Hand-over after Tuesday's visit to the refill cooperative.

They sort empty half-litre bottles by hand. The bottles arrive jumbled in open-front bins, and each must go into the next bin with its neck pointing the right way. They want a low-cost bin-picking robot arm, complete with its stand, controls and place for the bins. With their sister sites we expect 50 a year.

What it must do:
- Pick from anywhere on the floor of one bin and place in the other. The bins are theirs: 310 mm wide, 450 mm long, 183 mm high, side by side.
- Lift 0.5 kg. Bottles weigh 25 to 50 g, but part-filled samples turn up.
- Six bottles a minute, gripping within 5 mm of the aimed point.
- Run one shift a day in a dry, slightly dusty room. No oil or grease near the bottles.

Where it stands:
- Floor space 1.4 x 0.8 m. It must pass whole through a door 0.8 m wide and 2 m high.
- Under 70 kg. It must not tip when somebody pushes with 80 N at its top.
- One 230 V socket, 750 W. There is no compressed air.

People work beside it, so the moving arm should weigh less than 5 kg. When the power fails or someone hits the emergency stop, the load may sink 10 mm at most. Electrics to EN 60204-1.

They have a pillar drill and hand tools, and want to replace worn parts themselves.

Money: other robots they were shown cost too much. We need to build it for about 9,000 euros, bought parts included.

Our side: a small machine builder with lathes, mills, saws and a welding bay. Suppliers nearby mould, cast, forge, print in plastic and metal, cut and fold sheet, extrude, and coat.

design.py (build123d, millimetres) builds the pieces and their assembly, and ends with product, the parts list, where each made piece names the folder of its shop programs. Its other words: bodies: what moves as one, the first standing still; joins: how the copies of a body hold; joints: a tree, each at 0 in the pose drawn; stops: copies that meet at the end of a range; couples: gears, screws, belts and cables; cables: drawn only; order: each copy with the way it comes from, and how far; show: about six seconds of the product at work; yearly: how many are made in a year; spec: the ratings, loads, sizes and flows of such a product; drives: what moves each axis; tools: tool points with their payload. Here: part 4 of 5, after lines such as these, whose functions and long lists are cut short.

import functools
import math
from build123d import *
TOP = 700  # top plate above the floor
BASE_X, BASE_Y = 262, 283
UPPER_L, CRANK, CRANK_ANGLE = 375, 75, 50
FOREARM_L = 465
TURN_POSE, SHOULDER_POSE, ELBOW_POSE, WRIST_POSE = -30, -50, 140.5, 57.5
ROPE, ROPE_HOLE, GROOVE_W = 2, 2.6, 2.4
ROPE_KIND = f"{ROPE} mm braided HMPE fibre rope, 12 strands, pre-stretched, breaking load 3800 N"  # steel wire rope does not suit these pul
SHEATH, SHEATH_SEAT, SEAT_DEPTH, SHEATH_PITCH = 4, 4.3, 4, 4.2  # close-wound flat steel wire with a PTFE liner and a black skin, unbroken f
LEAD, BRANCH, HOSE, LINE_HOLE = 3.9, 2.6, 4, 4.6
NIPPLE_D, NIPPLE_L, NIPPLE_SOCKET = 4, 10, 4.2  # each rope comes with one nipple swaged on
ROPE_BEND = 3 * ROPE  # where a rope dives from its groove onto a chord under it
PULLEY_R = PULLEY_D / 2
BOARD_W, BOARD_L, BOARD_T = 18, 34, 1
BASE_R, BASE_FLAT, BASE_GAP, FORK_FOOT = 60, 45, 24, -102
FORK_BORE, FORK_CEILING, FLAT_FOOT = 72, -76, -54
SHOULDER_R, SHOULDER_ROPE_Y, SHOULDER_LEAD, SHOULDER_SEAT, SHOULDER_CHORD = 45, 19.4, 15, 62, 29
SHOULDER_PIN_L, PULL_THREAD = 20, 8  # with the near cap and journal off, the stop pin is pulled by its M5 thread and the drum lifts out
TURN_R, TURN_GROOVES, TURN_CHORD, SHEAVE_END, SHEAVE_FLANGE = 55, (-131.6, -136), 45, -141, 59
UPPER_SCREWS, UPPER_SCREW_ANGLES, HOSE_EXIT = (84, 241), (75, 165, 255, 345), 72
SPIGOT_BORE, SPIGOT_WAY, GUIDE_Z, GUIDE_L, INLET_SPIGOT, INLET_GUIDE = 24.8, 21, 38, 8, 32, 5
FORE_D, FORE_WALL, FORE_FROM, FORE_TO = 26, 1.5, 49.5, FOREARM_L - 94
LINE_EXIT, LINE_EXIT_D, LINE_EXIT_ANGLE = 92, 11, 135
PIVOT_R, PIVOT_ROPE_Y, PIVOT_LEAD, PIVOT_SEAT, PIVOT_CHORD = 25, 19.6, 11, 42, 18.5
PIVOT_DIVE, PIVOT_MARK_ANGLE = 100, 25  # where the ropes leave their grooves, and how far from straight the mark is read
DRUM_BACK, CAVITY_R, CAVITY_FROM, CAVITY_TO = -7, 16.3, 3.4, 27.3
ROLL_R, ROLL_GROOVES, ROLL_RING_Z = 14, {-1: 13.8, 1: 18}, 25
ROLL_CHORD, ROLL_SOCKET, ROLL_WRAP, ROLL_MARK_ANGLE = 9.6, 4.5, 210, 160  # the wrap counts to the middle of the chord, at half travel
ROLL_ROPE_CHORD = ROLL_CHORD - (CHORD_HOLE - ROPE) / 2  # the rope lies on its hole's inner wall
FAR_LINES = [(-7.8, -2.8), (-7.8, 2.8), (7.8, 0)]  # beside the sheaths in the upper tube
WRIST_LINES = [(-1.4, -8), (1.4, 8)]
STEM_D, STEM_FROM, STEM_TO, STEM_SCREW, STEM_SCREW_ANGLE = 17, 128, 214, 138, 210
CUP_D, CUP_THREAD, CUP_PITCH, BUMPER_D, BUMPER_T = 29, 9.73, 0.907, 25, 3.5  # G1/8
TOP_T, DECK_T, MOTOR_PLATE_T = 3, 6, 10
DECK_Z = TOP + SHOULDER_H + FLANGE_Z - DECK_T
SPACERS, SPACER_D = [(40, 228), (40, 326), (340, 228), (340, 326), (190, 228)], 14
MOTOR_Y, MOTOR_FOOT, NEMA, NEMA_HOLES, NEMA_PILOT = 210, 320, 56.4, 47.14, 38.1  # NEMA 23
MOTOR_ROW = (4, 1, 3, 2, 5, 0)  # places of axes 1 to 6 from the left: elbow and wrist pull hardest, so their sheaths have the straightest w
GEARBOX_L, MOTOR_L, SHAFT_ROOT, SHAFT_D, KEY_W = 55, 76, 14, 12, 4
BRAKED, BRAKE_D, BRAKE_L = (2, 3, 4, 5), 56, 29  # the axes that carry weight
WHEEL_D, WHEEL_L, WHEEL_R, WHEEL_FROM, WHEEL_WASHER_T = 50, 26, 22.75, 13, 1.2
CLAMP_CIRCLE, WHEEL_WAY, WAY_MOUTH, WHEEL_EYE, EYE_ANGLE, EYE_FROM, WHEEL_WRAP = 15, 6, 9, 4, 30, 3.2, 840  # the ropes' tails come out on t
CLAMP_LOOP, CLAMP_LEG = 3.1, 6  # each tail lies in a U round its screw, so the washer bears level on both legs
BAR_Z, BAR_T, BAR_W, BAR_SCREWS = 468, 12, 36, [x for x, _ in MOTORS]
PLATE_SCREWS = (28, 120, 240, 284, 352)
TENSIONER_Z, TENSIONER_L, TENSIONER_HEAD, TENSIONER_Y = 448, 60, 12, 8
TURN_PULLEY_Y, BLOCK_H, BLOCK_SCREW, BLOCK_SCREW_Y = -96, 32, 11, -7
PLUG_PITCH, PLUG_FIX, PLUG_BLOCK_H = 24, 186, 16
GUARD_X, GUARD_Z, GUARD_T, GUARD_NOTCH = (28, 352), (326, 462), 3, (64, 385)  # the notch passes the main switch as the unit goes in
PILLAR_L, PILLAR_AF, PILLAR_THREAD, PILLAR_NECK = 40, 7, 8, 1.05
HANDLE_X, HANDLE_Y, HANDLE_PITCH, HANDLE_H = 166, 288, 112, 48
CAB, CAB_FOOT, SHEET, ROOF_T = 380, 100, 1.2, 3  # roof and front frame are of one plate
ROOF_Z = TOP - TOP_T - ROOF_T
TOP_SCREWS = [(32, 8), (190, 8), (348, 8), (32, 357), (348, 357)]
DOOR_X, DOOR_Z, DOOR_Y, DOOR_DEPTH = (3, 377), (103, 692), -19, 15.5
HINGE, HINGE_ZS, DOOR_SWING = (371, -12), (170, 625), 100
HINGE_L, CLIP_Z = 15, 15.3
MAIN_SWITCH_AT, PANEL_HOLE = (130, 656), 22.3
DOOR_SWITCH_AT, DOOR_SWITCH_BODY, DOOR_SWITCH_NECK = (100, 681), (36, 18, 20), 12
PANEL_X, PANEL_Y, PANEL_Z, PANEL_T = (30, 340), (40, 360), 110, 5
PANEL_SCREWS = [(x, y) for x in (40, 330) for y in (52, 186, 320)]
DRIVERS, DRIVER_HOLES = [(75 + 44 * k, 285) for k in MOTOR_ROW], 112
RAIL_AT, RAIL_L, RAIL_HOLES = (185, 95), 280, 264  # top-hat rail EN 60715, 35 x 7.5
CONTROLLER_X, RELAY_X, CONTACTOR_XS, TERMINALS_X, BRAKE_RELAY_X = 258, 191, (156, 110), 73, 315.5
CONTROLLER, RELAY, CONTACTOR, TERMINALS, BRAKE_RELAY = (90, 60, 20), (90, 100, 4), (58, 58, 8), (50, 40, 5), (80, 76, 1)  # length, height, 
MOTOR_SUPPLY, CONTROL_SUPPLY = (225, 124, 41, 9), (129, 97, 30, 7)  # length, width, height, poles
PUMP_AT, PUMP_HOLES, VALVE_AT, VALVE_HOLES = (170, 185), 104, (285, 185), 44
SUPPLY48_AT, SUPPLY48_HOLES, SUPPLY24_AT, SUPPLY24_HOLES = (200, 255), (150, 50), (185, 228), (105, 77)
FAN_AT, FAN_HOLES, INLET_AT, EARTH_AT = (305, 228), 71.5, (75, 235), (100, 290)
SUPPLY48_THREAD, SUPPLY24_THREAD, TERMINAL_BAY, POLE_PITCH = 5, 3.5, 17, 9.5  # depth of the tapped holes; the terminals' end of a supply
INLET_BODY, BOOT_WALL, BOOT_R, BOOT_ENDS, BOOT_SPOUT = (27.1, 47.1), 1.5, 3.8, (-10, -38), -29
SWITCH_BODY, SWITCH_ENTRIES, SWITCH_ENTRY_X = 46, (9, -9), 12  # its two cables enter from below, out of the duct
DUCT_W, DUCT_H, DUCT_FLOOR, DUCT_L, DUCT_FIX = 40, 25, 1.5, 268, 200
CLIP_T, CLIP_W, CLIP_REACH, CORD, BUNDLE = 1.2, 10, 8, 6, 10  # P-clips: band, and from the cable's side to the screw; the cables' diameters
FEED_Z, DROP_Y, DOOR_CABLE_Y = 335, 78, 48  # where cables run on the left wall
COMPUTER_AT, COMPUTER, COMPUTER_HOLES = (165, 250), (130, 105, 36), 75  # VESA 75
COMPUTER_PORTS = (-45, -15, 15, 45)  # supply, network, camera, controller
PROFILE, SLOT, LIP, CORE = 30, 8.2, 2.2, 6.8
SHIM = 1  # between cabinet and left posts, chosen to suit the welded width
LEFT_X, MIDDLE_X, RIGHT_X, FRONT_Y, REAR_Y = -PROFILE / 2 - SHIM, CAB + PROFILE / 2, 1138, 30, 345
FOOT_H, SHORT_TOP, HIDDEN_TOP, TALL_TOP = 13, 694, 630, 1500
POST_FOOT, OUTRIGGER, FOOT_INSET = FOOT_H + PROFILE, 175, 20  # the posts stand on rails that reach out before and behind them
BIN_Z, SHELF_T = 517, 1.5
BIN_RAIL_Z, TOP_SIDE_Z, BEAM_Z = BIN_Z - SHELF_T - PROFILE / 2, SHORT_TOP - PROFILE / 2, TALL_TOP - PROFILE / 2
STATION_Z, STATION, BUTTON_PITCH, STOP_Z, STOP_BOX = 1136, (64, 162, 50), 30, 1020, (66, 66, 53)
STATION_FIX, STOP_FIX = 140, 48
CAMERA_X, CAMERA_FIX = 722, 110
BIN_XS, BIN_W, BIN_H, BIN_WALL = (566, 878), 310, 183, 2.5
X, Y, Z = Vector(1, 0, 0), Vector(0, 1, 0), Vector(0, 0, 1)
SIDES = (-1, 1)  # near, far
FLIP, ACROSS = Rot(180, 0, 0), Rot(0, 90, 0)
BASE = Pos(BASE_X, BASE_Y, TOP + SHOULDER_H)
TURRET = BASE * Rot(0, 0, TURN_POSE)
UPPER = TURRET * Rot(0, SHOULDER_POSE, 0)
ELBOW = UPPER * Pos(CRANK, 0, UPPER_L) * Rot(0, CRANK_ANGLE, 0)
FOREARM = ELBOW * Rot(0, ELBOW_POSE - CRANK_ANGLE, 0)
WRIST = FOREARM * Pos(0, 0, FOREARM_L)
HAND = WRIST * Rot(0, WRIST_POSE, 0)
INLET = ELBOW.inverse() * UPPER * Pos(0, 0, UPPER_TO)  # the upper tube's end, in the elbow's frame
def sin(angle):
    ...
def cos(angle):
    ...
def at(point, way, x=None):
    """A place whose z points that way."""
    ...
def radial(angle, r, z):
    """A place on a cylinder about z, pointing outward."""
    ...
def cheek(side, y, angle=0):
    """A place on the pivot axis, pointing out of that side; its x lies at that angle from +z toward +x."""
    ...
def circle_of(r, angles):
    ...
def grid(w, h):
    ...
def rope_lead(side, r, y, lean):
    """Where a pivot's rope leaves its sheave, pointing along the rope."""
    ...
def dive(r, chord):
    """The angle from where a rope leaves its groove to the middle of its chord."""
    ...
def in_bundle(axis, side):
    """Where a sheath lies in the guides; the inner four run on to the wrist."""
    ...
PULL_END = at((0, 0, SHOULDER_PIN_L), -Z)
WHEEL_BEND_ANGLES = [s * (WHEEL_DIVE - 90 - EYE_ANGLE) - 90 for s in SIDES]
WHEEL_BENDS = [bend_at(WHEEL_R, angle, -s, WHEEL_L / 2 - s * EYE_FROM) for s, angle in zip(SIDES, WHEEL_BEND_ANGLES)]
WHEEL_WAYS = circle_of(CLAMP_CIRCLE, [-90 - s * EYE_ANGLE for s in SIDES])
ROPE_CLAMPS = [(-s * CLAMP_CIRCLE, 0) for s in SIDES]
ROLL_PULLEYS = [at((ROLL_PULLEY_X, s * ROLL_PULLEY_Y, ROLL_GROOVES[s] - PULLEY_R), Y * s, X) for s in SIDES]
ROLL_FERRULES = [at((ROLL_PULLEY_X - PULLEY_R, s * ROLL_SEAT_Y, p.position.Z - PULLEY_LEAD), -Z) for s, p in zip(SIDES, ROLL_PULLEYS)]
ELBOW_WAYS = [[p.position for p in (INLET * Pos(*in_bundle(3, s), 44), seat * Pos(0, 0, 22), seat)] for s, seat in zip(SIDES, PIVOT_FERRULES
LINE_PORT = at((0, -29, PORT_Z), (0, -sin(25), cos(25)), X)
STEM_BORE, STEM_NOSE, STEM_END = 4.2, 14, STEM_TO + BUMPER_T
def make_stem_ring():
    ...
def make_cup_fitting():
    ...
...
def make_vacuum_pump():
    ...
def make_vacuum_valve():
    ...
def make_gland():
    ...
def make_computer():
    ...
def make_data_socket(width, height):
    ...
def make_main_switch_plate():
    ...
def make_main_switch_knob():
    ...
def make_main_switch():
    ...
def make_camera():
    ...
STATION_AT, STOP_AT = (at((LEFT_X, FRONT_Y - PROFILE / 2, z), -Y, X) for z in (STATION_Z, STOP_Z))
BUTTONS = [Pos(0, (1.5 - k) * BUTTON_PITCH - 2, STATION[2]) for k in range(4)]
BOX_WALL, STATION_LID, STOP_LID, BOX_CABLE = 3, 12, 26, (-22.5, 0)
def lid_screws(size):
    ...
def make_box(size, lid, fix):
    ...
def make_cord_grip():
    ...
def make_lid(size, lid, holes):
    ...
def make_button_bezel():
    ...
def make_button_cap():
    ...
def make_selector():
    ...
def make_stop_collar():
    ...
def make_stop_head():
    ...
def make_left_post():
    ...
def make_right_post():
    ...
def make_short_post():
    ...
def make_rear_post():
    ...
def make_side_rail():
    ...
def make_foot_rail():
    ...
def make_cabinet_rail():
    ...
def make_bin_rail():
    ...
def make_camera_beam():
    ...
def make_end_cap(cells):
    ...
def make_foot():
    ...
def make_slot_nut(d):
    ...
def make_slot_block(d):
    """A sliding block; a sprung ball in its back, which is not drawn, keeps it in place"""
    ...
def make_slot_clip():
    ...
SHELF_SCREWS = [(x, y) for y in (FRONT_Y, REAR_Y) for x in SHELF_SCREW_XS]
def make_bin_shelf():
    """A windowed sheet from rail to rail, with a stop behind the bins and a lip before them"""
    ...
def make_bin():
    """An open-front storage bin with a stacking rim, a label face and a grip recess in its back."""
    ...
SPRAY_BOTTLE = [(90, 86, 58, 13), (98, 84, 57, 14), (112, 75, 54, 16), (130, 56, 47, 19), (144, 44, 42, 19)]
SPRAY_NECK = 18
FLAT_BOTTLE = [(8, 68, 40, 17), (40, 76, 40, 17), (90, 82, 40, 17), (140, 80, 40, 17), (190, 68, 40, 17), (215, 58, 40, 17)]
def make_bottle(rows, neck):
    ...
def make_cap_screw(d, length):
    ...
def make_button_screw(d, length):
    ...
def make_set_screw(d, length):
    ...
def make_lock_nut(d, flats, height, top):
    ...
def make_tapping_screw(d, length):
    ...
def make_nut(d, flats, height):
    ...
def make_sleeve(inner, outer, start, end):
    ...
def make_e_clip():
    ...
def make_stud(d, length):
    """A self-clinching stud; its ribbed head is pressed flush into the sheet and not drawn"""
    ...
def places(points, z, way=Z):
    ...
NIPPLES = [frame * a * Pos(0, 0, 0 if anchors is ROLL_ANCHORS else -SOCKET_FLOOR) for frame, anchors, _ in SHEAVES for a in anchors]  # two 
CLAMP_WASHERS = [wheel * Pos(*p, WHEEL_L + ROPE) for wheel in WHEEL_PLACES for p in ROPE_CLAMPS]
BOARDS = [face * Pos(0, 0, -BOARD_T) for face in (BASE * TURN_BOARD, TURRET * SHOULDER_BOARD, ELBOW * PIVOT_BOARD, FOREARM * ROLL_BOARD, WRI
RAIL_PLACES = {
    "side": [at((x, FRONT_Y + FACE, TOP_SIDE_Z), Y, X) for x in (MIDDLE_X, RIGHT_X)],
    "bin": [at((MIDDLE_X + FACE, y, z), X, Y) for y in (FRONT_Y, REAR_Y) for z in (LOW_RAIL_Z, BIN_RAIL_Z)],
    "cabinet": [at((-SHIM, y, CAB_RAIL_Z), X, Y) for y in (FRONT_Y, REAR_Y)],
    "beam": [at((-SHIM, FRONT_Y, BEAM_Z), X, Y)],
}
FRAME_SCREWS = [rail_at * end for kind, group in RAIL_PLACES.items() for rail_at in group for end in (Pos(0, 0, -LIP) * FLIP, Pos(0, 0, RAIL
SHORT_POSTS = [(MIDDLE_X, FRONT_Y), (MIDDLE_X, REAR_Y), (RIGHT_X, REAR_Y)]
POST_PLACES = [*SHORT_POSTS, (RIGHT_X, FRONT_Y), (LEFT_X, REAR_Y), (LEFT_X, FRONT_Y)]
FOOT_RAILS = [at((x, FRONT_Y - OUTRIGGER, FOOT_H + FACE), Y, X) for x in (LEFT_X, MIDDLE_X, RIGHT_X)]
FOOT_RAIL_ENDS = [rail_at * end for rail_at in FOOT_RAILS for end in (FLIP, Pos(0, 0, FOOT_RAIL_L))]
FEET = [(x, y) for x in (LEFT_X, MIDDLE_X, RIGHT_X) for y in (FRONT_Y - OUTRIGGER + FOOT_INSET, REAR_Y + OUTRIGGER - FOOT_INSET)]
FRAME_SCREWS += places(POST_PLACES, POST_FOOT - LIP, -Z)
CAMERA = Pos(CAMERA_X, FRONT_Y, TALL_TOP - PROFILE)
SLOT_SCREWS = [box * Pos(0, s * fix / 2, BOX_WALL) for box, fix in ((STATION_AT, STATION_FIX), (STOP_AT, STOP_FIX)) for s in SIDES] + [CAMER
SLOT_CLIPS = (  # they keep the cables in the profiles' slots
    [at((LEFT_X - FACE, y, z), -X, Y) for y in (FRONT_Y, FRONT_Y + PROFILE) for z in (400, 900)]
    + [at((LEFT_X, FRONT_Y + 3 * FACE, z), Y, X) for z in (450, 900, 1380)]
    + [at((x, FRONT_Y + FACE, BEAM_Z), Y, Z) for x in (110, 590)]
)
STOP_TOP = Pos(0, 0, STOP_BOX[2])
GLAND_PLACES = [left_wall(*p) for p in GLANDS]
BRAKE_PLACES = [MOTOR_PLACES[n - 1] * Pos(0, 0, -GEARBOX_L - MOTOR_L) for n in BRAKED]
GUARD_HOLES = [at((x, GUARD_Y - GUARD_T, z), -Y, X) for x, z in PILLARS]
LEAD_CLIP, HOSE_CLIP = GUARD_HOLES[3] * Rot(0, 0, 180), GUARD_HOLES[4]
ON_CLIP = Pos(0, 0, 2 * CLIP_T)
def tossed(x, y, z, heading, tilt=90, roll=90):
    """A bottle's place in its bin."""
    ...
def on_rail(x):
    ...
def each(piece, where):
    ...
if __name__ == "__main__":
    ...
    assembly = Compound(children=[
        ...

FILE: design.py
        HAND * Pos(0, 0, STEM_FROM) * FLIP * make_hose_fitting(),  # Hose fitting-1
        HAND * Pos(0, 0, STEM_TO) * make_stem_ring(),  # Stem ring-1
        HAND * Pos(0, 0, STEM_END) * make_cup_fitting(),  # Cup fitting-1
        HAND * Pos(0, 0, STEM_END) * make_suction_cup(),  # Suction cup-1
        # Drive unit
        Pos(0, 0, TOP - TOP_T) * make_top_plate(),  # Top plate-1
        *each(make_cap_screw(4, 12), places(SPACERS[:4], TOP)),  # Top screw
        *each(make_cap_screw(4, 8), places(TOP_SCREWS, TOP)),  # Roof screw
        Pos(*SPACERS[4], TOP) * make_button_screw(4, 12),  # Dark top screw-1
        Pos(HANDLE_X, HANDLE_Y, TOP) * make_handle(),  # Handle-1
        *each(make_button_screw(6, 12), places(HANDLE_HOLES, TOP - TOP_T, -Z)),  # Handle screw
        *each(make_spacer(), places(SPACERS, DECK_Z + DECK_T)),  # Spacer
        *each(make_cap_screw(4, 16), places(SPACERS, DECK_Z, -Z)),  # Spacer screw
        Pos(0, 0, DECK_Z) * make_deck(),  # Deck-1
        *each(make_pulley_block(), BLOCKS),  # Pulley block
        BASE * make_sensor_bracket(),  # Sensor bracket-1
        *each(make_tapping_screw(3.5, 13), places(DECK_SMALL_HOLES, DECK_Z + DECK_T)),  # Deck screw
        at((0, MOTOR_Y, 0), -Y, X) * make_motor_plate(),  # Motor plate-1
        *each(make_cap_screw(5, 16), places([(x, PLATE_Y) for x in PLATE_SCREWS], DECK_Z + DECK_T)),  # Motor plate screw
        Pos(0, 0, BAR_Z) * make_tensioner_bar(),  # Tensioner bar-1
        *each(make_cap_screw(5, 20), [at((x, MOTOR_Y, BAR_Z + BAR_T / 2), Y) for x in BAR_SCREWS]),  # Bar screw
        *each(make_tensioner(), places(TENSIONERS, TENSIONER_Z)),  # Tensioner
        *each(make_set_screw(4, SET_SCREW_L), [Pos(0, 0, BAR_Z) * p * Pos(0, 0, SET_SCREW_L) for p in SET_SCREWS]),  # Tensioner lock
        *each(make_gearbox(), MOTOR_PLACES),  # Gearbox
        *each(make_gearbox_shaft(), MOTOR_PLACES),  # Gearbox shaft
        *each(make_stepper(), [p * Pos(0, 0, -GEARBOX_L) for p in MOTOR_PLACES]),  # Stepper
        *each(make_motor_brake(), BRAKE_PLACES),  # Motor brake
        *each(make_cap_screw(5, 18), [p * Pos(*h, MOTOR_PLATE_T) for p in MOTOR_PLACES for h in grid(NEMA_HOLES, NEMA_HOLES)]),  # Gearbox screw
        *each(make_drive_wheel(), WHEEL_PLACES),  # Drive wheel
        *each(make_sleeve(4.3, 16, 0, WHEEL_WASHER_T), [p * Pos(0, 0, WHEEL_L) for p in WHEEL_PLACES]),  # Wheel washer
        *each(make_button_screw(4, 10), [p * Pos(0, 0, WHEEL_L + WHEEL_WASHER_T) for p in WHEEL_PLACES]),  # Wheel screw
        *each(make_sleeve(4.3, 12, 0, 1), CLAMP_WASHERS),  # Rope washer
        *each(make_cap_screw(4, 12), [p * Pos(0, 0, 1) for p in CLAMP_WASHERS]),  # Rope screw
        PLUG_BLOCK * make_plug_block(),  # Plug block-1
        *each(make_cap_screw(5, 16), places(PLUG_SCREWS, MOTOR_FOOT - 6, -Z)),  # Plug block screw
        *each(make_guard_pillar(), [p * Pos(0, 0, -GUARD_T - PILLAR_L) for p in GUARD_HOLES]),  # Guard pillar
        at((0, GUARD_Y, 0), -Y, X) * make_winch_guard(),  # Winch guard-1
        LEAD_CLIP * make_p_clip(BUNDLE),  # Lead clip-1
        *each(make_button_screw(4, 10), [*GUARD_HOLES[:3], LEAD_CLIP * ON_CLIP, HOSE_CLIP * ON_CLIP]),  # Guard screw
        # Cabinet
        Pos() * make_cabinet_shell(),  # Cabinet shell-1
        at((CAB - SHEET, 0, 0), X, Y) * make_cabinet_side(),  # Cabinet side-1
        at((0, ROOF_T, 0), -Y, X) * make_cabinet_front(),  # Cabinet front-1
        Pos(0, 0, CAB_FOOT - SHEET) * make_cabinet_floor(),  # Cabinet floor-1
        Pos(0, 0, ROOF_Z) * make_cabinet_roof(),  # Cabinet roof-1
        DOOR * make_door(),  # Door-1
        Pos(DOOR_X[0], DOOR_Y + DOOR_DEPTH, DOOR_Z[0]) * make_door_seal(),  # Door strip-1
        *each(make_hinge_pin(), [Pos(*HINGE, z) for z in HINGE_ZS]),  # Hinge pin
        *each(make_hinge_eye(), [Pos(*HINGE, z) for z in HINGE_ZS]),  # Hinge eye
        *each(make_e_clip(), [Pos(*HINGE, z + CLIP_Z) for z in HINGE_ZS]),  # Hinge clip
        *each(make_lock_housing(), LOCKS),  # Lock housing
        *each(make_lock_insert(), LOCKS),  # Lock insert
        *each(make_nut(20, 26, 5), [p * Pos(0, 0, -SHEET) * FLIP for p in LOCKS]),  # Lock nut
        *each(make_lock_cam(), LOCKS),  # Lock cam
        *each(make_button_screw(6, 8), WALL_SCREWS),  # Wall screw
        *each(make_slot_block(6), [p * Location((0, 0, -SHEET - SHIM * (k < 2) - LIP), 90) for k, p in enumerate(WALL_SCREWS)]),  # Wall nut
        *each(make_sleeve(6.4, 18, -SHIM, 0), [p * Pos(0, 0, -SHEET) for p in WALL_SCREWS[:2]]),  # Shim
        *each(make_button_screw(6, 8), places(FLOOR_SCREWS, CAB_FOOT)),  # Floor screw
        *each(make_slot_block(6), [Pos(*p, CAB_FOOT - SHEET - LIP) for p in FLOOR_SCREWS]),  # Floor nut
        # Electrics
        Pos(0, 0, PANEL_Z) * make_mounting_plate(),  # Mounting plate-1
        *each(make_nut(4, 7, PANEL_Z - CAB_FOOT), places(PANEL_SCREWS, CAB_FOOT)),  # Standoff
        *each(make_button_screw(4, 5), places(PANEL_SCREWS, CAB_FOOT - SHEET, -Z)),  # Standoff screw
        *each(make_button_screw(4, 10), places(PANEL_SCREWS, PANEL_TOP)),  # Plate screw
        *each(make_driver(), places(DRIVERS, PANEL_TOP)),  # Stepper driver
        Pos(*PUMP_AT, PANEL_TOP) * make_vacuum_pump(),  # Vacuum pump-1
        Pos(*VALVE_AT, PANEL_TOP) * make_vacuum_valve(),  # Vacuum valve-1
        Pos(*RAIL_AT, PANEL_TOP) * make_din_rail(),  # DIN rail-1
        *each(make_button_screw(4, 8), places(FOOT_SCREWS, PANEL_TOP + 3) + places(RAIL_SCREWS, PANEL_TOP + 1)),  # Panel screw
        on_rail(CONTROLLER_X) * make_rail_unit(108, *CONTROLLER),  # Controller-1
        on_rail(RELAY_X) * make_rail_unit(22.5, *RELAY),  # Safety relay-1
        *each(make_rail_unit(45, *CONTACTOR), [on_rail(x) for x in CONTACTOR_XS]),  # Contactor
        on_rail(BRAKE_RELAY_X) * make_rail_unit(6.2, *BRAKE_RELAY),  # Brake relay-1
        on_rail(TERMINALS_X) * make_rail_unit(26, *TERMINALS),  # Mains terminals-1

        SUPPLY48 * make_supply(*MOTOR_SUPPLY, SUPPLY48_HOLES, 4, SUPPLY48_THREAD),  # Motor supply-1
        SUPPLY48 * make_supply_cover(*MOTOR_SUPPLY, SUPPLY48_THREAD),  # Motor supply cover-1
        *each(make_button_screw(4, 5), SUPPLY48_SCREWS),  # Motor supply screw
        SUPPLY24 * make_supply(*CONTROL_SUPPLY, SUPPLY24_HOLES, 3, SUPPLY24_THREAD),  # Control supply-1
        SUPPLY24 * make_supply_cover(*CONTROL_SUPPLY, SUPPLY24_THREAD),  # Control supply cover-1
        *each(make_button_screw(3, 4), SUPPLY24_SCREWS),  # Control supply screw
        FAN * make_fan_frame(),  # Fan frame-1
        FAN * make_fan_rotor(),  # Fan rotor-1
        *each(make_button_screw(4, 30), FAN_SCREWS),  # Fan screw
        *each(make_nut(4, 7, 3.2), [FAN * Pos(*p, 25) for p in grid(FAN_HOLES, FAN_HOLES)]),  # Fan nut
        MAINS_INLET * make_mains_inlet(),  # Mains inlet-1
        MAINS_INLET * make_inlet_boot(),  # Inlet boot-1
        MAINS_INLET * Pos(0, 0, BOOT_ENDS[0] - 5) * make_boot_tie(),  # Boot tie-1
        DUCT * make_mains_duct(),  # Mains duct-1
        DUCT * make_duct_lid(),  # Duct lid-1
        *each(make_p_clip(CORD), [*WALL_CLIPS, HOSE_CLIP]),  # Cable clip
        *each(make_stud(4, 10), [p * Pos(0, 0, -SHEET) for p in WIRING_STUDS]),  # Wiring stud
        *each(make_lock_nut(4, 7, 3.2, 5), [p * ON_CLIP for p in WALL_CLIPS] + [DUCT * p * Pos(0, 0, DUCT_FLOOR) for p in DUCT_HOLES]),  # Wiring nut
        DOOR_SWITCH * make_door_switch(),  # Door switch-1
        DOOR_SWITCH * make_door_plunger(),  # Door plunger-1
        DOOR_SWITCH * make_nut(DOOR_SWITCH_NECK, 14, 3),  # Door switch nut-1
        *each(make_stud(5, 12), [p * Pos(0, 0, -SHEET) for p in STUDS]),  # Stud
        *each(make_sleeve(5.3, 10, 0, 0.6), STUDS),  # Toothed washer
        *each(make_sleeve(5.3, 10, 0, 1), [STUDS[k] * Pos(0, 0, 0.6) for k in (0, 1, 3)]),  # Earth lug
        *each(make_sleeve(5.3, 10, 0, 1), [STUDS[k] * Pos(0, 0, 0.6) for k in (2, 4)]),  # Stay eye
        *each(make_nut(5, 8, 4.7), [p * Pos(0, 0, 1.6) for p in STUDS]),  # Stud nut
        *each(make_gland(), [p * OUTSIDE for p in GLAND_PLACES]),  # Gland
        *each(make_nut(16, 20, 4), GLAND_PLACES),  # Gland nut
        MAIN_SWITCH * make_main_switch(),  # Main switch-1
        MAIN_SWITCH * make_main_switch_plate(),  # Main switch plate-1
        MAIN_SWITCH * make_main_switch_knob(),  # Main switch knob-1
        DATA_PLACES[0] * make_data_socket(12.5, 5.2),  # Camera socket-1
        DATA_PLACES[1] * make_data_socket(11.9, 8.3),  # Network socket-1
        COMPUTER_PLACE * make_computer(),  # Vision computer-1
        *each(make_button_screw(4, 6), COMPUTER_SCREWS),  # Computer screw
        CAMERA * make_camera(),  # Camera-1
        STATION_AT * make_box(STATION, STATION_LID, STATION_FIX),  # Station box-1
        STATION_AT * make_lid(STATION, STATION_LID, BUTTONS),  # Station lid-1
        *each(make_button_bezel(), [STATION_AT * p for p in BUTTONS[:3]]),  # Button bezel
        STATION_AT * BUTTONS[0] * make_button_cap(),  # White button-1
        STATION_AT * BUTTONS[1] * make_button_cap(),  # Blue button-1
        STATION_AT * BUTTONS[2] * make_button_cap(),  # Green button-1
        STATION_AT * BUTTONS[3] * make_button_bezel(),  # Selector switch-1
        STATION_AT * BUTTONS[3] * make_selector(),  # Selector knob-1
        STOP_AT * make_box(STOP_BOX, STOP_LID, STOP_FIX),  # Stop box-1
        STOP_AT * make_lid(STOP_BOX, STOP_LID, [STOP_TOP]),  # Stop lid-1
        STOP_AT * STOP_TOP * make_stop_collar(),  # Stop collar-1
        STOP_AT * STOP_TOP * make_stop_head(),  # Stop head-1
        *each(make_sleeve(22, 28, -5, 0), [p * Pos(0, 0, -BOX_WALL) for p in [STATION_AT * b for b in BUTTONS] + [STOP_AT * STOP_TOP]] + [p * Pos(0, 0, -SHEET) for p in DATA_PLACES]),  # Switch nut
        *each(make_button_screw(3, 20), [STATION_AT * Pos(*p, STATION[2] - 2) for p in lid_screws(STATION)]),  # Station screw
        *each(make_button_screw(3, 30), [STOP_AT * Pos(*p, STOP_BOX[2] - 2) for p in lid_screws(STOP_BOX)]),  # Stop screw
        *each(make_button_screw(4, 10), SLOT_SCREWS),  # Slot screw
        *each(make_slot_nut(4), [p * Location((0, 0, -BOX_WALL - LIP), 90) for p in SLOT_SCREWS]),  # Slot nut
        *each(make_cord_grip(), [box * Pos(BOX_CABLE) for box in (STATION_AT, STOP_AT)]),  # Cord grip
        *each(make_slot_clip(), SLOT_CLIPS),  # Slot clip
        # Frame and bins
        Pos(LEFT_X, FRONT_Y, POST_FOOT) * make_left_post(),  # Left post-1
        Pos(RIGHT_X, FRONT_Y, POST_FOOT) * make_right_post(),  # Right post-1
        Pos(LEFT_X, REAR_Y, POST_FOOT) * make_rear_post(),  # Rear post-1
        *each(make_short_post(), [Pos(*p, POST_FOOT) for p in SHORT_POSTS]),  # Short post
        *each(make_side_rail(), RAIL_PLACES["side"]),  # Side rail
        *each(make_bin_rail(), RAIL_PLACES["bin"]),  # Bin rail
        *each(make_cabinet_rail(), RAIL_PLACES["cabinet"]),  # Cabinet rail
        *each(make_foot_rail(), FOOT_RAILS),  # Foot rail
        *each(make_camera_beam(), RAIL_PLACES["beam"]),  # Camera beam
        *each(make_button_screw(8, 20), FRAME_SCREWS),  # Frame screw
        *each(make_end_cap(1), [Pos(*p, z) for p, z in zip(POST_PLACES, (SHORT_TOP, SHORT_TOP, SHORT_TOP, TALL_TOP, HIDDEN_TOP))] + FOOT_RAIL_ENDS),  # End cap
        Pos(LEFT_X, FRONT_Y, TALL_TOP) * make_end_cap(2),  # Long end cap-1
        *each(make_foot(), places(FEET, FOOT_H)),  # Foot
        *each(make_slot_block(8), [at((*p, FOOT_H + LIP), -Z, Y) for p in FEET]),  # Foot nut
        Pos(0, 0, BIN_Z - SHELF_T) * make_bin_shelf(),  # Bin shelf-1
        *each(make_cap_screw(4, 10), places(SHELF_SCREWS, BIN_Z)),  # Shelf screw
        *each(make_slot_nut(4), [Pos(*p, BIN_Z - SHELF_T - LIP) for p in SHELF_SCREWS]),  # Shelf nut
        *each(make_bin(), [Pos(x, 0, BIN_Z) for x in BIN_XS]),  # Bin
        *each(make_bottle(FLAT_BOTTLE, 0), [tossed(659, 201, 539.5, -87), tossed(667, 295, 579.5, -97), tossed(779, 246, 539.5, -80), tossed(970, 190, 539.5, -88)]),  # Lotion bottle
        *each(make_bottle(SPRAY_BOTTLE, SPRAY_NECK), [tossed(436, 290, 548.5, 0), tossed(666, -4, 588.1, 146, 85.8)]),  # Red bottle
        *each(make_bottle(SPRAY_BOTTLE, SPRAY_NECK), [tossed(458, 182, 548.5, -46), tossed(642, 114, 634, 150, 102.6, 82.6)]),  # Orange bottle
        tossed(980, 230, 602.5, -88, 90, 0) * make_bottle(SPRAY_BOTTLE, SPRAY_NECK),  # White bottle-1
    ])


# ======== Ropes, sheaths, leads and hoses
def spot(frame, x=0, y=0, z=0):
    return (frame * Pos(x, y, z)).position


def way(frame, v):
    return [round(c, 6) for c in spot(frame, *v) - frame.position]


def mark(body, point, heading):
    return [body, [round(c, 2) for c in point], [round(c, 4) for c in Vector(heading).normalized()]]


def run(body, corners, r):
    """Points along straight legs whose corners are rounded to r, or as far as the legs allow."""
    corners = [Vector(c) for c in corners]
    legs = [b - a for a, b in zip(corners, corners[1:])]
    bends = [math.radians(a.get_angle(b)) / 2 for a, b in zip(legs, legs[1:])]
    needs = [0, *(r * math.tan(b) + 0.01 for b in bends), 0]
    share = [min(1, 0.97 * leg.length / (a + b + 0.01)) for leg, a, b in zip(legs, needs, needs[1:])]
    points = [(corners[0], legs[0])]
    for k, bend in enumerate(bends):
        a, b, cut = legs[k].normalized(), legs[k + 1].normalized(), needs[k + 1] * min(share[k:k + 2])
        points.append((corners[k + 1] - a * cut, a))
        if bend > 0.4:
            points.append((corners[k + 1] + (b - a).normalized() * cut * math.tan(bend / 2), a + b))
        points.append((corners[k + 1] + b * cut, b))
    kept = points[:1]
    for point in points[1:]:
        if min((point[0] - kept[-1][0]).length, (point[0] - corners[-1]).length) > 2.5:
            kept.append(point)
    return [mark(body, *p) for p in [*kept, (corners[-1], legs[-1])]]


def wrap(body, frame, r, angles, heights):
    """Points of a rope that is wound about the frame's z."""
    count, sense = math.ceil(abs(angles[1] - angles[0]) / 30), math.copysign(1, angles[1] - angles[0])
    steps = [[u + (v - u) * k / count for u, v in (angles, heights)] for k in range(count + 1)]
    return [mark(body, spot(frame, r * cos(a), r * sin(a), z), way(frame, (-sense * sin(a), sense * cos(a), 0))) for a, z in steps]


def onto(body, points):
    """The rope meets its sheave at a place that stays with the link before."""
    return [[body, *points[0][1:]], *points[1:]]


def line(d, finish, *parts, **more):
    return {"d": d, "finish": finish, **more, "through": [p for part in parts for p in part]}


SHEATH_BEND, LINE_BEND = 33, 14
# The sheaths bow in the cabinet: the shoulder's follow the base round, and those of axes 4 to 6 slide up through the guides as elbow and wrist fold
SHEATH_LEGS = [(12, 44), (34, 58), (18, 22), (46, 42), (90, 42), (78, 34)]  # upright over the tensioner and under the base
BORE_FOOT = -150  # where the bundle enters the base
INLET_AT_ARM = ELBOW * INLET


def s_bend(axis, start, end):
    below, under = SHEATH_LEGS[axis - 1]
    return run("frame", [start, start + Z * below, end - Z * under, end], SHEATH_BEND)


def over_shoulder(x, y):
    points = run("turret", [spot(TURRET, x, y, FORK_CEILING), spot(TURRET, x, y, -x * math.tan(math.radians(SHOULDER_POSE / 2))), spot(UPPER, x, y, GUIDE_Z + 2)], 2 * SHEATH_BEND)
    return points[:-2] + [["upper arm", *p[1:]] for p in points[-2:]]


def anchored(body, frame, r, chord, angles, z, nipple):
    """A rope round a sheave, down its tunnel and through its nipple; the angles run to the middle of the chord."""
    sense = math.copysign(1, angles[1] - angles[0])
    leaves = angles[1] - sense * dive(r, chord)
    bend = frame * Pos(*circle_of(r - ROPE_BEND, [leaves])[0])
    return wrap(body, frame, r, (angles[0], leaves), (z, z)) + wrap(body, bend, ROPE_BEND, (leaves, angles[1]), (z, z))[1:] + [mark(body, spot(nipple, z=1 - NIPPLE_L), way(nipple, -Z))]


def pivot_wrap(bodies, frame, s, r, chord, y, lean, pose, nipple):
    return onto(bodies[0], anchored(bodies[1], frame * cheek(s, 0), r, chord, (-90 - lean, PIVOT_DIVE + dive(r, chord) + s * pose), y, nipple))


def roll_wrap(bodies, frame, s, nipple):
    pulley = frame * at(ROLL_PULLEYS[s > 0].position, Y, Z)
    return wrap(bodies[0], pulley, PULLEY_R, (-90, 0), (0, 0)) + onto(bodies[0], anchored(bodies[1], frame, ROLL_R, ROLL_ROPE_CHORD, (90 * s, s * (90 - ROLL_WRAP)), ROLL_GROOVES[s], nipple))


def wheel_wrap(axis, s):
    """The tail is pulled tight by hand, laid round its screw and clamped under the washer with 2.6 N m; more than a turn always stays on the wheel."""
    # A figure-of-eight knot at the washer's rim backs the clamp up; it is not drawn
    body, wheel, start = f"wheel {axis}", WHEEL_PLACES[axis - 1], -90 - s * EYE_ANGLE
    (x, y), (u, v), z, face = ROPE_CLAMPS[s > 0], WHEEL_WAYS[s > 0], WHEEL_L / 2 - s * EYE_FROM, WHEEL_L + ROPE / 2
    tail = [mark(body, spot(wheel, x - s * CLAMP_LOOP, y - CLAMP_LEG - ROPE, face), way(wheel, Y))]
    tail += wrap(body, wheel * Pos(x, y), CLAMP_LOOP, (90 + 90 * s, 90 - 90 * s), (face, face))[:-1:2]
    tail += run(body, in_frame(wheel, (x + s * CLAMP_LOOP, y, face), (x + s * CLAMP_LOOP, y - CLAMP_LEG, face), (u, v, face), (u, v, z + WHEEL_EYE)), 2 * ROPE)
    bed = wrap(body, wheel * WHEEL_BENDS[s > 0], ROPE_BEND, (90, 0), (0, 0))
    return tail + bed[:-1] + wrap(body, wheel, WHEEL_R, (WHEEL_BEND_ANGLES[s > 0], start + WHEEL_WRAP * s), (z, WHEEL_L / 2 - s * TENSIONER_Y))


def into(body, points, count=2):
    return points[:-count] + [[body, *p[1:]] for p in points[-count:]]


def rope(axis, s):
    """One rope from its clamp on the drive wheel to its nipple in the joint, and the sheath that it runs in."""
    tensioner = Vector(*TENSIONERS[2 * axis - 2 + (s > 0)], TENSIONER_Z)
    start = tensioner + Z * (TENSIONER_L - SEAT_DEPTH)
    wound, nipple = wheel_wrap(axis, s), NIPPLES[2 * axis - 2 + (s > 0)]
    roll_seat = ROLL_FERRULES[s > 0]
    lead = rope_lead(s, PIVOT_R, PIVOT_ROPE_Y, PIVOT_LEAD)
    if axis == 1:
        seat = spot(BLOCKS[s > 0], 0, -PULLEY_R, SEAT_DEPTH - BLOCK_H)
        sheath = s_bend(axis, start, seat)
        end = wrap("frame", BLOCKS[s > 0] * at(BLOCK_PULLEY.position, X, Y), PULLEY_R, (180, 90), (0, 0))
        end += onto("frame", anchored("turret", BASE, TURN_R, TURN_CHORD, (90 - 90 * s, 90 + 90 * s + TURN_POSE), TURN_GROOVES[s > 0], nipple))
    elif axis == 2:
        lead = TURRET * rope_lead(s, SHOULDER_R, SHOULDER_ROPE_Y, SHOULDER_LEAD)
        sheath = s_bend(axis, start, spot(TURRET, -s * 14, s * 18, BORE_FOOT)) + [mark("turret", spot(lead, z=z), way(lead, -Z)) for z in (SHOULDER_SEAT + 10, SHOULDER_SEAT)]
        end = pivot_wrap(("turret", "upper arm"), TURRET, s, SHOULDER_R, SHOULDER_CHORD, SHOULDER_ROPE_Y, SHOULDER_LEAD, SHOULDER_POSE, nipple)
    else:
        x, y = in_bundle(axis, s)
        sheath = s_bend(axis, start, spot(TURRET, x, y, BORE_FOOT)) + over_shoulder(x, y)
        inlet, knee = spot(INLET_AT_ARM, x, y, INLET_GUIDE - 2), spot(INLET_AT_ARM, x, y, 106)
        if axis == 3:
            sheath += run("upper arm", [inlet, *in_frame(ELBOW, *ELBOW_WAYS[s > 0])], SHEATH_BEND)
            end = pivot_wrap(("upper arm", "elbow drum"), ELBOW, s, PIVOT_R, PIVOT_CHORD, PIVOT_ROPE_Y, PIVOT_LEAD, ELBOW_POSE - CRANK_ANGLE, nipple)
        elif axis == 4:
            sheath += into("elbow drum", run("upper arm", [inlet, knee, spot(ELBOW, -38, s * ROLL_R, -34), spot(FOREARM * roll_seat, z=32), spot(FOREARM * roll_seat)], SHEATH_BEND))
            end = roll_wrap(("elbow drum", "forearm"), FOREARM, s, nipple)
        else:
            guide = FORE_TO - FOREARM_L - 2
            sheath += into("elbow drum", run("upper arm", [inlet, knee, spot(FOREARM, x, y, x - 37), spot(FOREARM, x, y, DRUM_BACK + 2)], SHEATH_BEND))
            if axis == 5:
                sheath += run("forearm", [spot(WRIST, x, y, guide), spot(WRIST, x, y, guide + 16), spot(WRIST * lead, z=PIVOT_SEAT + 15), spot(WRIST * lead, z=PIVOT_SEAT)], SHEATH_BEND)
                end = pivot_wrap(("forearm", "wrist drum"), WRIST, s, PIVOT_R, PIVOT_CHORD, PIVOT_ROPE_Y, PIVOT_LEAD, WRIST_POSE, nipple)
            else:
                bow = [spot(WRIST, x, y, guide + 20), spot(WRIST, -38, s * 9, -44), spot(WRIST, -39, s * ROLL_R, -18)]
                sheath += into("wrist drum", run("forearm", [spot(WRIST, x, y, guide), *bow, spot(HAND * roll_seat, z=20), spot(HAND * roll_seat)], SHEATH_BEND))
                end = roll_wrap(("wrist drum", "tool"), HAND, s, nipple)
    return [line(ROPE, "light grey plastic", into("frame", wound, 1), [mark("frame", tensioner, Z)], sheath, end, bought=ROPE_KIND), line(SHEATH, "black plastic", sheath)]


def plug(board, out=0):
    """The socket at an encoder board's tail, or a point out from it."""
    return spot(BOARDS[board - 1], 0, 2 - BOARD_L - out, BOARD_T + 2)


def pole(x, length, height, poles, k, s):
    """Terminal k in the front (-1) or rear (1) row of a unit on the rail."""
    return spot(on_rail(x), 5 * k - 2.5 * (poles - 1), s * (length / 2 - 6), height - 6)


def controller(k, s=1):
    return pole(CONTROLLER_X, *CONTROLLER, k, s)


def relay(k, s=1):
    return pole(RELAY_X, *RELAY, k, s)


def contactor(n, k, s=1):
    return pole(CONTACTOR_XS[n], *CONTACTOR, k, s)


def brake_relay(s):
    """The coil's terminals lie in front and the contact's behind; each tier is drawn as one"""
    return pole(BRAKE_RELAY_X, *BRAKE_RELAY, 0, s)


def mains(k, s=1):
    return pole(TERMINALS_X, *TERMINALS, k, s)


def driver(n, y):
    return Vector(DRIVERS[n][0] + 4, DRIVERS[n][1] + y, PANEL_TOP + 75)


def motor_plug(n, y):
    return spot(PLUG_BLOCK, PLUG_XS[n], y, -PLUG_BLOCK_H / 2)


def supply(place, size, k, out=0):
    length, _, height, poles = size
    return spot(place, (length - TERMINAL_BAY) / 2 + 3 + out, POLE_PITCH * (k - (poles - 1) / 2), height - 10)


def supply48(k, out):
    return [supply(SUPPLY48, MOTOR_SUPPLY, k, reach) for reach in (0, out)]


def supply24(k, out):
    return [supply(SUPPLY24, CONTROL_SUPPLY, k, reach) for reach in (0, out)]


def above(point, z):
    return Vector(point.X, point.Y, z)


def wire(d, finish, *corners):
    return line(d, finish, run("frame", corners, 3.5 * d))


def jumper(d, finish, a, b, z):
    return wire(d, finish, a, above(a, z), above(b, z), b)


def level_to(corners, terminal):
    """On at the same height, and down into a terminal."""
    return [*corners, above(terminal, corners[-1].Z), terminal]


def in_clip(k):
    """Up from the controller and through the clip on the guard, where the three encoder leads lie in a triangle."""
    x, z = circle_of(2.6, [(-60, 60, 180)[k]])[0]
    return [controller(k), above(controller(k), 300), *in_frame(LEAD_CLIP * Pos(BUNDLE / 2 + CLIP_REACH + x, 0, BUNDLE / 2 + CLIP_T + z), (0, 40), (0, -60))]


def riser(corners, x, y, z):
    """On past the tensioners, and through the motor plate's window at z into the base."""
    foot = spot(TURRET, x, y, BORE_FOOT)
    return run("frame", [*corners[:-1], above(corners[-1], z), above(foot, z), foot], 2 * LINE_BEND)


def on_wall(*points):
    return [Vector(SHEET + CLIP_T + CORD / 2, y, z) for y, z in points]


def in_duct(n):
    """From a terminal of the main switch down the duct, and out of its foot onto the wall."""
    end = spot(left_wall(*MAIN_SWITCH_AT), SWITCH_ENTRIES[n], 6 - SWITCH_BODY / 2, SWITCH_ENTRY_X - SHEET)
    return [end, above(end, FEED_Z + 90), *on_wall((end.Y, FEED_Z))]


def in_frame(frame, *points):
    return [spot(frame, *p) for p in points]


def round_elbow(far, outside, along, onward):
    """Out of the elbow's back, over its head, and into the forearm tube."""
    hole = FOREARM * radial(LINE_EXIT_ANGLE, 0, LINE_EXIT)
    corners = [*in_frame(INLET_AT_ARM, (*far, -INLET_SPIGOT), (*far, 96)), *in_frame(ELBOW, *outside), *in_frame(hole, (along, -12, 24), (along, 4, 8), (along, 30, 8)), spot(FOREARM * radial(onward, 8.3, LINE_EXIT + 90))]
    return into("forearm", run("upper arm", corners, 22), 7)


def wrist_port(x):
    return in_frame(LINE_PORT, (x, 0, -24), (x, 0, 19))


def in_slot(start, end, out):
    """Into a profile's slot, along it and out again; start and end lie on the profile's core."""
    along = (end - start).normalized() * 55
    return [start + out * 24, start + along + out * 9.3, end - along + out * 9.3, end + out * 24]


def down_the_post(grip, y):
    return [grip - Y * 17, grip + Y * 22, *in_slot(Vector(LEFT_X, y, grip.Z - 40), Vector(LEFT_X, y, 300), -X)]


def gland_run(n):
    return in_frame(GLAND_PLACES[n], (0, 0, -48), (0, 0, 50))


LEADS = [
    line(LEAD, "black rubber", run("frame", [*in_clip(0), (130, 150, 596), (130, BASE_Y - 40, 596), plug(1, 60), plug(1)], 20)),
    line(BRANCH, "black rubber", run("frame", [plug(1), plug(1, 32), plug(1, 32) - Z * 28, spot(TURRET, 0, 21, -169), spot(TURRET, 0, 21, BORE_FOOT)], 12), run("turret", [spot(TURRET, 0, 22.5, FORK_CEILING - 10), plug(2)], 12)),
    line(LEAD, "black rubber", riser(in_clip(2), *FAR_LINES[2], 600), over_shoulder(*FAR_LINES[2]), run("upper arm", [*in_frame(INLET_AT_ARM, (*FAR_LINES[2], -INLET_SPIGOT), (*FAR_LINES[2], 74)), plug(3, 30), plug(3)], 20)),
    line(LEAD, "black rubber", into("elbow drum", run("upper arm", [plug(3), plug(3, 38), *in_frame(ELBOW, *wrist_port(0), (-3, -38, 18), (-2, -25, 49), (-39, -6, 35)), plug(4, 46), plug(4)], LINE_BEND), 4)),
    line(LEAD, "black rubber", riser(in_clip(1), *FAR_LINES[0], 606), over_shoulder(*FAR_LINES[0]), round_elbow(FAR_LINES[0], [(-44, 0, -58), (-46, 8, 20), (-18, 8, 47), (26, 12, 42)], -2.1, 100),
         run("forearm", [*in_frame(WRIST, (*WRIST_LINES[1], -150), (*WRIST_LINES[1], -86)), plug(5, 20), plug(5)], 20)),
    line(LEAD, "black rubber", into("wrist drum", run("forearm", [plug(5), plug(5, 36), *in_frame(WRIST, *wrist_port(-2.3), (0, -38, 12), (-28, -32, 50), (-58, -2, 28)), plug(6, 16), plug(6)], LINE_BEND), 5)),
]
VALVE_PORTS = [Vector(VALVE_AT[0] + 9 * s, VALVE_AT[1] + 7, PANEL_TOP + 30) for s in SIDES]
HOSE_AT = spot(HOSE_CLIP, CORD / 2 + CLIP_REACH, 0, CORD / 2 + CLIP_T)
HOSE_LOOP = [Vector(HOSE_AT.X, y, z) for y, z in ((HOSE_AT.Y, 300), (HOSE_AT.Y, 385), (50, 400), (50, 480), (150, 500), (150, 540))]  # 135 of slack, of which the shoulder draws up to 100

HOSES = [
    jumper(HOSE, "blue plastic", Vector(PUMP_AT[0] + 35, PUMP_AT[1], PANEL_TOP + 58), VALVE_PORTS[0], 209),
    line(HOSE, "black plastic", riser([VALVE_PORTS[1], above(VALVE_PORTS[1], 240), *HOSE_LOOP], -20, 0, 606),
         into("upper arm", run("turret", [*in_frame(TURRET, (-20, 0, FORK_FOOT), (-20, 0, -67), (-66, 0, -50), (-76, 0, -22), (-99, 0, 2)), *in_frame(UPPER, (-46, 0, HOSE_EXIT + 11), (-34, 0, HOSE_EXIT), (-5, 1, HOSE_EXIT), (*FAR_LINES[1], 110))], 16), 9),
         round_elbow(FAR_LINES[1], [(-44, 5, -58), (-43, -8, 18), (-18, -8, 42), (18, -6, 42), (44, 18, 24)], 2.1, 205),
         into("wrist drum", run("forearm", [*in_frame(WRIST, (*WRIST_LINES[0], -150), (*WRIST_LINES[0], -90), *wrist_port(2.3), (5, -38, 12), (-10, -36, 48), (-24, -24, 76)), *in_frame(HAND, (-62, -14, -2), (-43, 1, -9), (-20, -5, -20), (0, 0, -24), (0, 0, 0))], LINE_BEND), 13),
         [mark("tool", spot(HAND, z=z), way(HAND, Z)) for z in (STEM_FROM - 20, STEM_FROM - 1.7)]),
]
INLET_TABS = [spot(MAINS_INLET, x, -9.5, BOOT_SPOUT) for x in (1.5, -3)]  # the feed and the earth wire
EARTH_LUG, *EYES = [spot(stud, 0, -5, 1.6) for stud in STUDS]
FAN_LEAD = spot(FAN, 0, 40, 12)
DOOR_STAY = wire(3, "white cord", EYES[1], (40, 30, 130), (307, 30, 130), (307, 12, 132), (200, 10, 140), EYES[3])  # taut when the door is fully open
BOX_EXITS = [spot(box, *BOX_CABLE, 0) for box in (STOP_AT, STATION_AT)]
DOOR_LEAD = spot(DOOR_SWITCH, -DOOR_SWITCH_BODY[0] / 2, 0, -ROOF_T - DOOR_SWITCH_BODY[2] / 2)
BRAKE_LEADS = [spot(p, 0, -BRAKE_D / 2 - 3, -BRAKE_L / 2) for p in BRAKE_PLACES]
MOTOR_LEADS = [spot(p, 0, -NEMA / 2 - 3, 6 - GEARBOX_L - MOTOR_L) for p in MOTOR_PLACES]
PORTS = [spot(COMPUTER_PLACE, x, 3 - COMPUTER[1] / 2, 14) for x in COMPUTER_PORTS]
WIRES = [
    wire(CORD, "grey plastic", *in_duct(0), *on_wall((INLET_TABS[0].Y, FEED_Z)), above(INLET_TABS[0], 300), INLET_TABS[0]),
    wire(CORD, "grey plastic", *level_to([*in_duct(1), *on_wall((DROP_Y, FEED_Z), (DROP_Y, 192))], mains(0, -1))),
    wire(2.5, "#7fb52a plastic", INLET_TABS[1], above(INLET_TABS[1], EARTH_LUG.Z), EARTH_LUG),
    wire(2.5, "#7fb52a plastic", EYES[0], (330, 50, 136), (270, 20, 140), (290, -8, 140), EYES[2]),  # the door's earth strap
    wire(CORD, "grey plastic", *supply48(7, 32), supply48(7, 32)[1] + X * 46, above(mains(3, -1), 180), mains(3, -1)),
    wire(CORD, "grey plastic", *level_to(supply24(5, 27), mains(4))),
    wire(6, "red plastic", *level_to(supply48(2, 28), contactor(1, 1, -1))),
    jumper(6, "red plastic", contactor(1, 1), contactor(0, 1, -1), 209),
    *[jumper(5, "red plastic", contactor(0, k), driver(n, 15), 259 - 5 * k) for n, k in enumerate(MOTOR_ROW)],
    *[jumper(3, "grey plastic", controller(5 + k), driver(n, -25), 223 - 3 * k) for n, k in enumerate(MOTOR_ROW)],
    *[wire(5, "orange plastic", lead, above(lead, 300), motor_plug(n, 45), motor_plug(n, 12)) for n, lead in enumerate(MOTOR_LEADS)],
    *[wire(5, "orange plastic", motor_plug(n, -26), motor_plug(n, -46), above(motor_plug(n, -46), 274), above(driver(n, 30), 274), driver(n, 30)) for n in range(6)],
    # The brakes' feed: controller, a contact of each contactor, the brake relay, seventh plug
    jumper(3, "blue plastic", controller(3, -1), contactor(0, 4, -1), 260),
    jumper(3, "blue plastic", contactor(0, 7), contactor(1, 7), 266),
    jumper(3, "blue plastic", contactor(1, 4, -1), brake_relay(1), 283),
    wire(4, "blue plastic", *level_to([motor_plug(6, -26), motor_plug(6, -100)], brake_relay(1))),
    wire(3, "blue plastic", *level_to(supply48(0, 32), brake_relay(-1))),  # the motor supply's DC-OK contact switches the relay's coil
    *[wire(3, "blue plastic", lead, above(lead, 290), above(motor_plug(6, 75), 288) + X * x, motor_plug(6, 30) + X * x, motor_plug(6, 12) + X * x) for x, lead in zip((-9, 3, -3, 9), BRAKE_LEADS)],
    *[jumper(3, "blue plastic", relay(3 - n), contactor(n, 6), 270 + 8 * n) for n in range(2)],  # the contactors' mirror contacts
    wire(4, "blue plastic", *level_to([*supply24(0, 20), supply24(0, 20)[1] - Y * 125], controller(12))),
    jumper(3, "blue plastic", controller(6, -1), relay(3, -1), 239),
    *[jumper(3, "blue plastic", relay(1 - n), contactor(n, 7, -1), 242 + 4 * n) for n in range(2)],
    jumper(3, "blue plastic", controller(3), Vector(PUMP_AT[0] - 30, PUMP_AT[1], PANEL_TOP + 40), 202),
    jumper(3, "blue plastic", controller(16), Vector(VALVE_AT[0], VALVE_AT[1] - 8, PANEL_TOP + 52), 199),
    *[jumper(1.6, f"{colour} plastic", controller(18 + n), FAN_LEAD + X * 3 * n, 286) for n, colour in enumerate(("red", "black"))],
    wire(5, "grey plastic", spot(STOP_AT, -8, 0, 23), *down_the_post(BOX_EXITS[0], FRONT_Y), *gland_run(0), above(gland_run(0)[1], 186), (70, 40, 250), above(relay(0, -1), 250), relay(0, -1)),
    wire(CORD, "grey plastic", *level_to([DOOR_LEAD, DOOR_LEAD - X * 35, *on_wall((DOOR_CABLE_Y, 640), (DOOR_CABLE_Y, 320))], relay(2, -1))),
    wire(5, "grey plastic", spot(STATION_AT, -7, 8, 20), *down_the_post(BOX_EXITS[1], FRONT_Y + PROFILE), *gland_run(1), above(gland_run(1)[1], 270), above(controller(9, -1), 270), controller(9, -1)),
    wire(5, "black plastic", *in_frame(CAMERA, (0, 12.5, -15), (0, 36, -15)), *in_slot(Vector(CAMERA_X - 40, FRONT_Y, BEAM_Z), Vector(25, FRONT_Y, BEAM_Z), Y),
         (22, FRONT_Y + 56, BEAM_Z), *in_slot(Vector(LEFT_X, FRONT_Y + PROFILE, BEAM_Z - 15), Vector(LEFT_X, FRONT_Y + PROFILE, 340), Y), *in_frame(DATA_PLACES[0], (0, 0, 48), (0, 0, -7))),
    *[wire(4, "black plastic", *in_frame(socket_at, (0, 0, -16), (0, 0, -46)), (75, y, 150), (330, y, 150), above(port, 150), port) for socket_at, port, y in zip(DATA_PLACES, PORTS[2:0:-1], (149, 156))],
    wire(4, "black plastic", PORTS[3], above(PORTS[3], 175), (345, 70, 175), (335, 56, 200), above(controller(17, -1), 200), controller(17, -1)),
    wire(4, "blue plastic", *supply24(1, 20), (106, 330, 240), (325, 330, 228), (325, 240, 228), (325, 225, 172), above(PORTS[0], 172), PORTS[0]),
]


# ======== The product
def copies(name, *numbers):
    return [f"{name}-{n}" for n in numbers]


def upto(name, last, first=1):
    return copies(name, *range(first, last + 1))


def pair(name, n):
    return copies(name, 2 * n - 1, 2 * n)


def ones(*names):
    return [f"{name}-1" for name in names]


PITCH = {2: 0.4, 3: 0.5, 4: 0.7, 5: 0.8, 6: 1, 8: 1.25, CUP_THREAD: CUP_PITCH, 12: 1, 16: 1.5, 20: 1.5, 22: 1.5}


def threads(d, start, end, *where, male=False):
    where = [w if isinstance(w, Location) else Pos(w) for w in where or [Pos()]]
    return [{"male": male, "d": d, "pitch": PITCH[d], "from": list(spot(w, z=start)), "to": list(spot(w, z=end))} for w in where]


def made(material, finish, *names):
    return {name: {"folder": name.lower().replace(" ", "_"), "material": material, "finish": finish} for name in names}


def bought(name, material, finish, grams, **more):
    return {"bought": name, "material": material, "finish": finish, "grams": grams, **more}


def standard(name, finish="stainless steel"):
    return {"bought": name, "finish": finish}


BLACK, CABINET_GREY = "#1d1d21 plastic", "#e2e1e4 paint"
GEARED_STEPPER = "NEMA 23 stepper motor 48 V 4.2 A, 1.9 N m, with planetary gearbox 16:1, 25 N m; on axes 2 to 5 with spring-applied brake, 1 N m"
SUPPLY48_UNIT = "enclosed power supply 48 V 600 W, 12.5 A, 225 x 124 x 41, with DC-OK contact and terminal cover"
SUPPLY24_UNIT = "enclosed power supply 24 V 108 W, 4.5 A, 129 x 97 x 30, with terminal cover"
INTERLOCK_UNIT = "door interlock switch with plunger, neck M12 x 1, 2 NO, 24 V"
HINGE_UNIT, LOCK_UNIT = "concealed weld-on hinge for enclosures, grooved pin 4", "quarter-turn cam lock M20, double-bit insert, cam 30"
BUTTON_UNIT, STOP_UNIT = "lit push button 22 mm, flat, momentary, 1 NO, 24 V 0.5 W", "emergency stop station 66 x 66, 40 mm head, 2 NC"
CUP_UNIT, FAN_UNIT = "bellows suction cup 29 mm, 3.5 folds, silicone, G1/8 male, 22 N", "axial fan 80 x 80 x 25, 24 V, 64 m3/h"
STATION_UNIT, SELECTOR_UNIT = "push button enclosure 64 x 162 x 50, four 22 mm holes", "rotary selector 22 mm with lever knob, short body, 2 positions, 1 NO, 24 V"
MAIN_UNIT = "main switch actuator 22 mm, 2 positions 0-1, red on yellow, 64 x 64"

PIECES = {
    **made("PA12", BLACK, "Base fork", "Base cap", "Turning sheave", "Shoulder drum", "Upper guide", "Base collar", "Elbow near shell", "Elbow far shell", "Cap", "Drum near half", "Drum far half",
           "Elbow guide", "Forearm collar", "Wrist guide", "Wrist collar", "Wrist near shell", "Wrist far shell", "Tool body", "Stem ring", "Pulley block", "Sensor bracket"),
    **made("aluminium 6061-T6", "dark grey anodised aluminium", "Slewing ring", "Slewing hub", "Slewing retainer", "Base journal", "Journal", "Roll spindle", "Roll sheave", "Pulley pin", "Drive wheel"),
    **made("aluminium 6061-T6", "aluminium", "Spacer", "Deck", "Motor plate", "Tensioner bar", "Mounting plate"),
    **made("aluminium 6063-T6", "aluminium", "Upper tube", "Forearm tube", "Left post", "Right post", "Rear post", "Short post", "Side rail", "Bin rail", "Cabinet rail", "Foot rail", "Camera beam"),
    **made("aluminium 5052-H32", "aluminium", "Bin shelf"),
    **made("acetal (POM)", "#e8d98a plastic", "Slider"),
    **made("aluminium 6061-T6", "white paint", "Stem"),
    **made("brass C360", "brass", "Nipple seat", "Tensioner", "Ferrule", "Pulley"),
    **made("PC", "clear", "Winch guard"),
    **made("FR4", "green plastic", "Encoder board"),
    **made("stainless steel 304", "stainless steel", "Top plate"),
    **made("steel DC01", CABINET_GREY, "Cabinet shell", "Cabinet side", "Cabinet front", "Cabinet floor", "Cabinet roof", "Door"),
    "Turn stop pin": standard("ISO2338 6x28"),
    "Shoulder stop pin": bought("pull dowel pin 8 m6 x 20 with inside thread M5, steel, ISO 8735", "steel", "steel", 6.3, threads=threads(5, 0, PULL_THREAD, PULL_END)),
    "Tie screw": standard("ISO4762 M4x18"), "Tie insert": standard("INSERT M4x8", "brass"), "Tie pin": standard("ISO2338 4x16"),
    "Rope screw": standard("ISO4762 M4x12"), "Plug block screw": standard("ISO4762 M5x16"), "Shelf screw": standard("ISO4762 M4x10"), "Floor screw": standard("ISO7380 M6x8"),
    "Computer screw": standard("ISO7380 M4x6"), "Wrist tube screw": standard("TAPPING 2.9x9.5"), "Hinge clip": standard("DIN6799 3.2", "blackened steel"), "Mark magnet": standard("MAGNET 2x2", "nickel"),
    "Flange screw": standard("ISO4762 M6x18"), "Hub screw": standard("ISO4762 M5x45"), "Shell screw": standard("ISO4762 M3x25"), "Top screw": standard("ISO4762 M4x12"),
    "Roof screw": standard("ISO4762 M4x8"), "Spacer screw": standard("ISO4762 M4x16"), "Motor plate screw": standard("ISO4762 M5x16"), "Bar screw": standard("ISO4762 M5x20"), "Gearbox screw": standard("ISO4762 M5x18"),
    "Base cap screw": standard("TAPPING 3.5x13"), "Base collar screw": standard("TAPPING 3.5x13"), "Deck screw": standard("TAPPING 3.5x13"), "Upper tube screw": standard("TAPPING 3.5x9.5"),
    "Cap screw": standard("TAPPING 2.9x9.5"), "Drum screw": standard("TAPPING 2.9x22"), "Stem screw": standard("TAPPING 2.9x19"), "Wrist collar screw": standard("TAPPING 2.9x13"),
    "Board insert": standard("INSERT M2x4", "brass"), "Board screw": bought("wafer-head screw M2 x 4, head 4 x 0.6", "stainless steel 304", "stainless steel", 0.14, threads=threads(2, 0, -4, male=True)),
    "Forearm screw": standard("ISO7380 M3x10", "blackened steel"), "Tool screw": standard("ISO7380 M3x16"), "Dark top screw": standard("ISO7380 M4x12", "blackened steel"), "Handle screw": standard("ISO7380 M6x12"),
    "Wheel screw": standard("ISO7380 M4x10"), "Wall screw": standard("ISO7380 M6x8"), "Standoff screw": standard("ISO7380 M4x5"), "Plate screw": standard("ISO7380 M4x10"), "Panel screw": standard("ISO7380 M4x8"),
    "Motor supply screw": standard("ISO7380 M4x5"), "Control supply screw": standard("ISO7380 M3x4"), "Fan screw": standard("ISO7380 M4x30"), "Station screw": standard("ISO7380 M3x20"),
    "Stop screw": standard("ISO7380 M3x30"), "Slot screw": standard("ISO7380 M4x10"), "Frame screw": standard("ISO7380 M8x20", "zinc steel"),
    "Shell nut": standard("ISO10511 M3"), "Wiring nut": standard("ISO10511 M4"), "Wiring stud": standard("STUD M4x10"), "Guard screw": standard("ISO7380 M4x10"), "Fan nut": standard("ISO4032 M4"), "Stud nut": standard("ISO4032 M5"),
    "Tensioner lock": bought("set screw M4 x 8 with nylon tip", "steel", "blackened steel", 0.6, threads=threads(4, 0, -SET_SCREW_L, male=True)),
    "Fork insert": standard("INSERT M5x10", "brass"), "Stud": standard("STUD M5x12"), "Gland": standard("GLAND M16", "grey plastic"),
    "Shoulder bush": bought("flanged plain bush 16 x 18 x 12, flange 24, plastic", "PA6", "dark grey plastic", 1.2),
    "Pivot bush": bought("flanged plain bush 10 x 12 x 7, flange 18, plastic", "PA6", "dark grey plastic", 0.6),
    "Roll bush": bought("flanged plain bush 20 x 23 x 16.5, flange 30, plastic", "PA6", "dark grey plastic", 3.1),
    "Tail bush": bought("plain bush 14 x 16 x 5, plastic", "PA6", "dark grey plastic", 0.35),
    "Hub sleeve": bought("spacer sleeve 5.3 x 8 x 8, steel", "steel", "zinc steel", 1.8),
    "Pulley bush": bought("plain bush 6 x 8 x 3, self-lubricating plastic, 80 MPa", "PA6", "dark grey plastic", 0.1),
    "Shoulder shim": bought("shim ring 16 x 22 x 0.2, steel, DIN 988", "steel", "steel", 0.28),
    "Pivot shim": bought("shim ring 10 x 16 x 0.2, steel, DIN 988", "steel", "steel", 0.19),
    "Cross pin": bought("slotted spring pin ISO 8752 3 x 8, heavy duty, 6.32 kN", "spring steel", "blackened steel", 0.26),
    "Roll dog": bought("hardened dowel pin 2.5 m6 x 8, steel, ISO 8734", "steel", "steel", 0.3),
    "Roll stop pin": bought("hardened dowel pin 2.5 m6 x 12, steel, ISO 8734", "steel", "steel", 0.46),
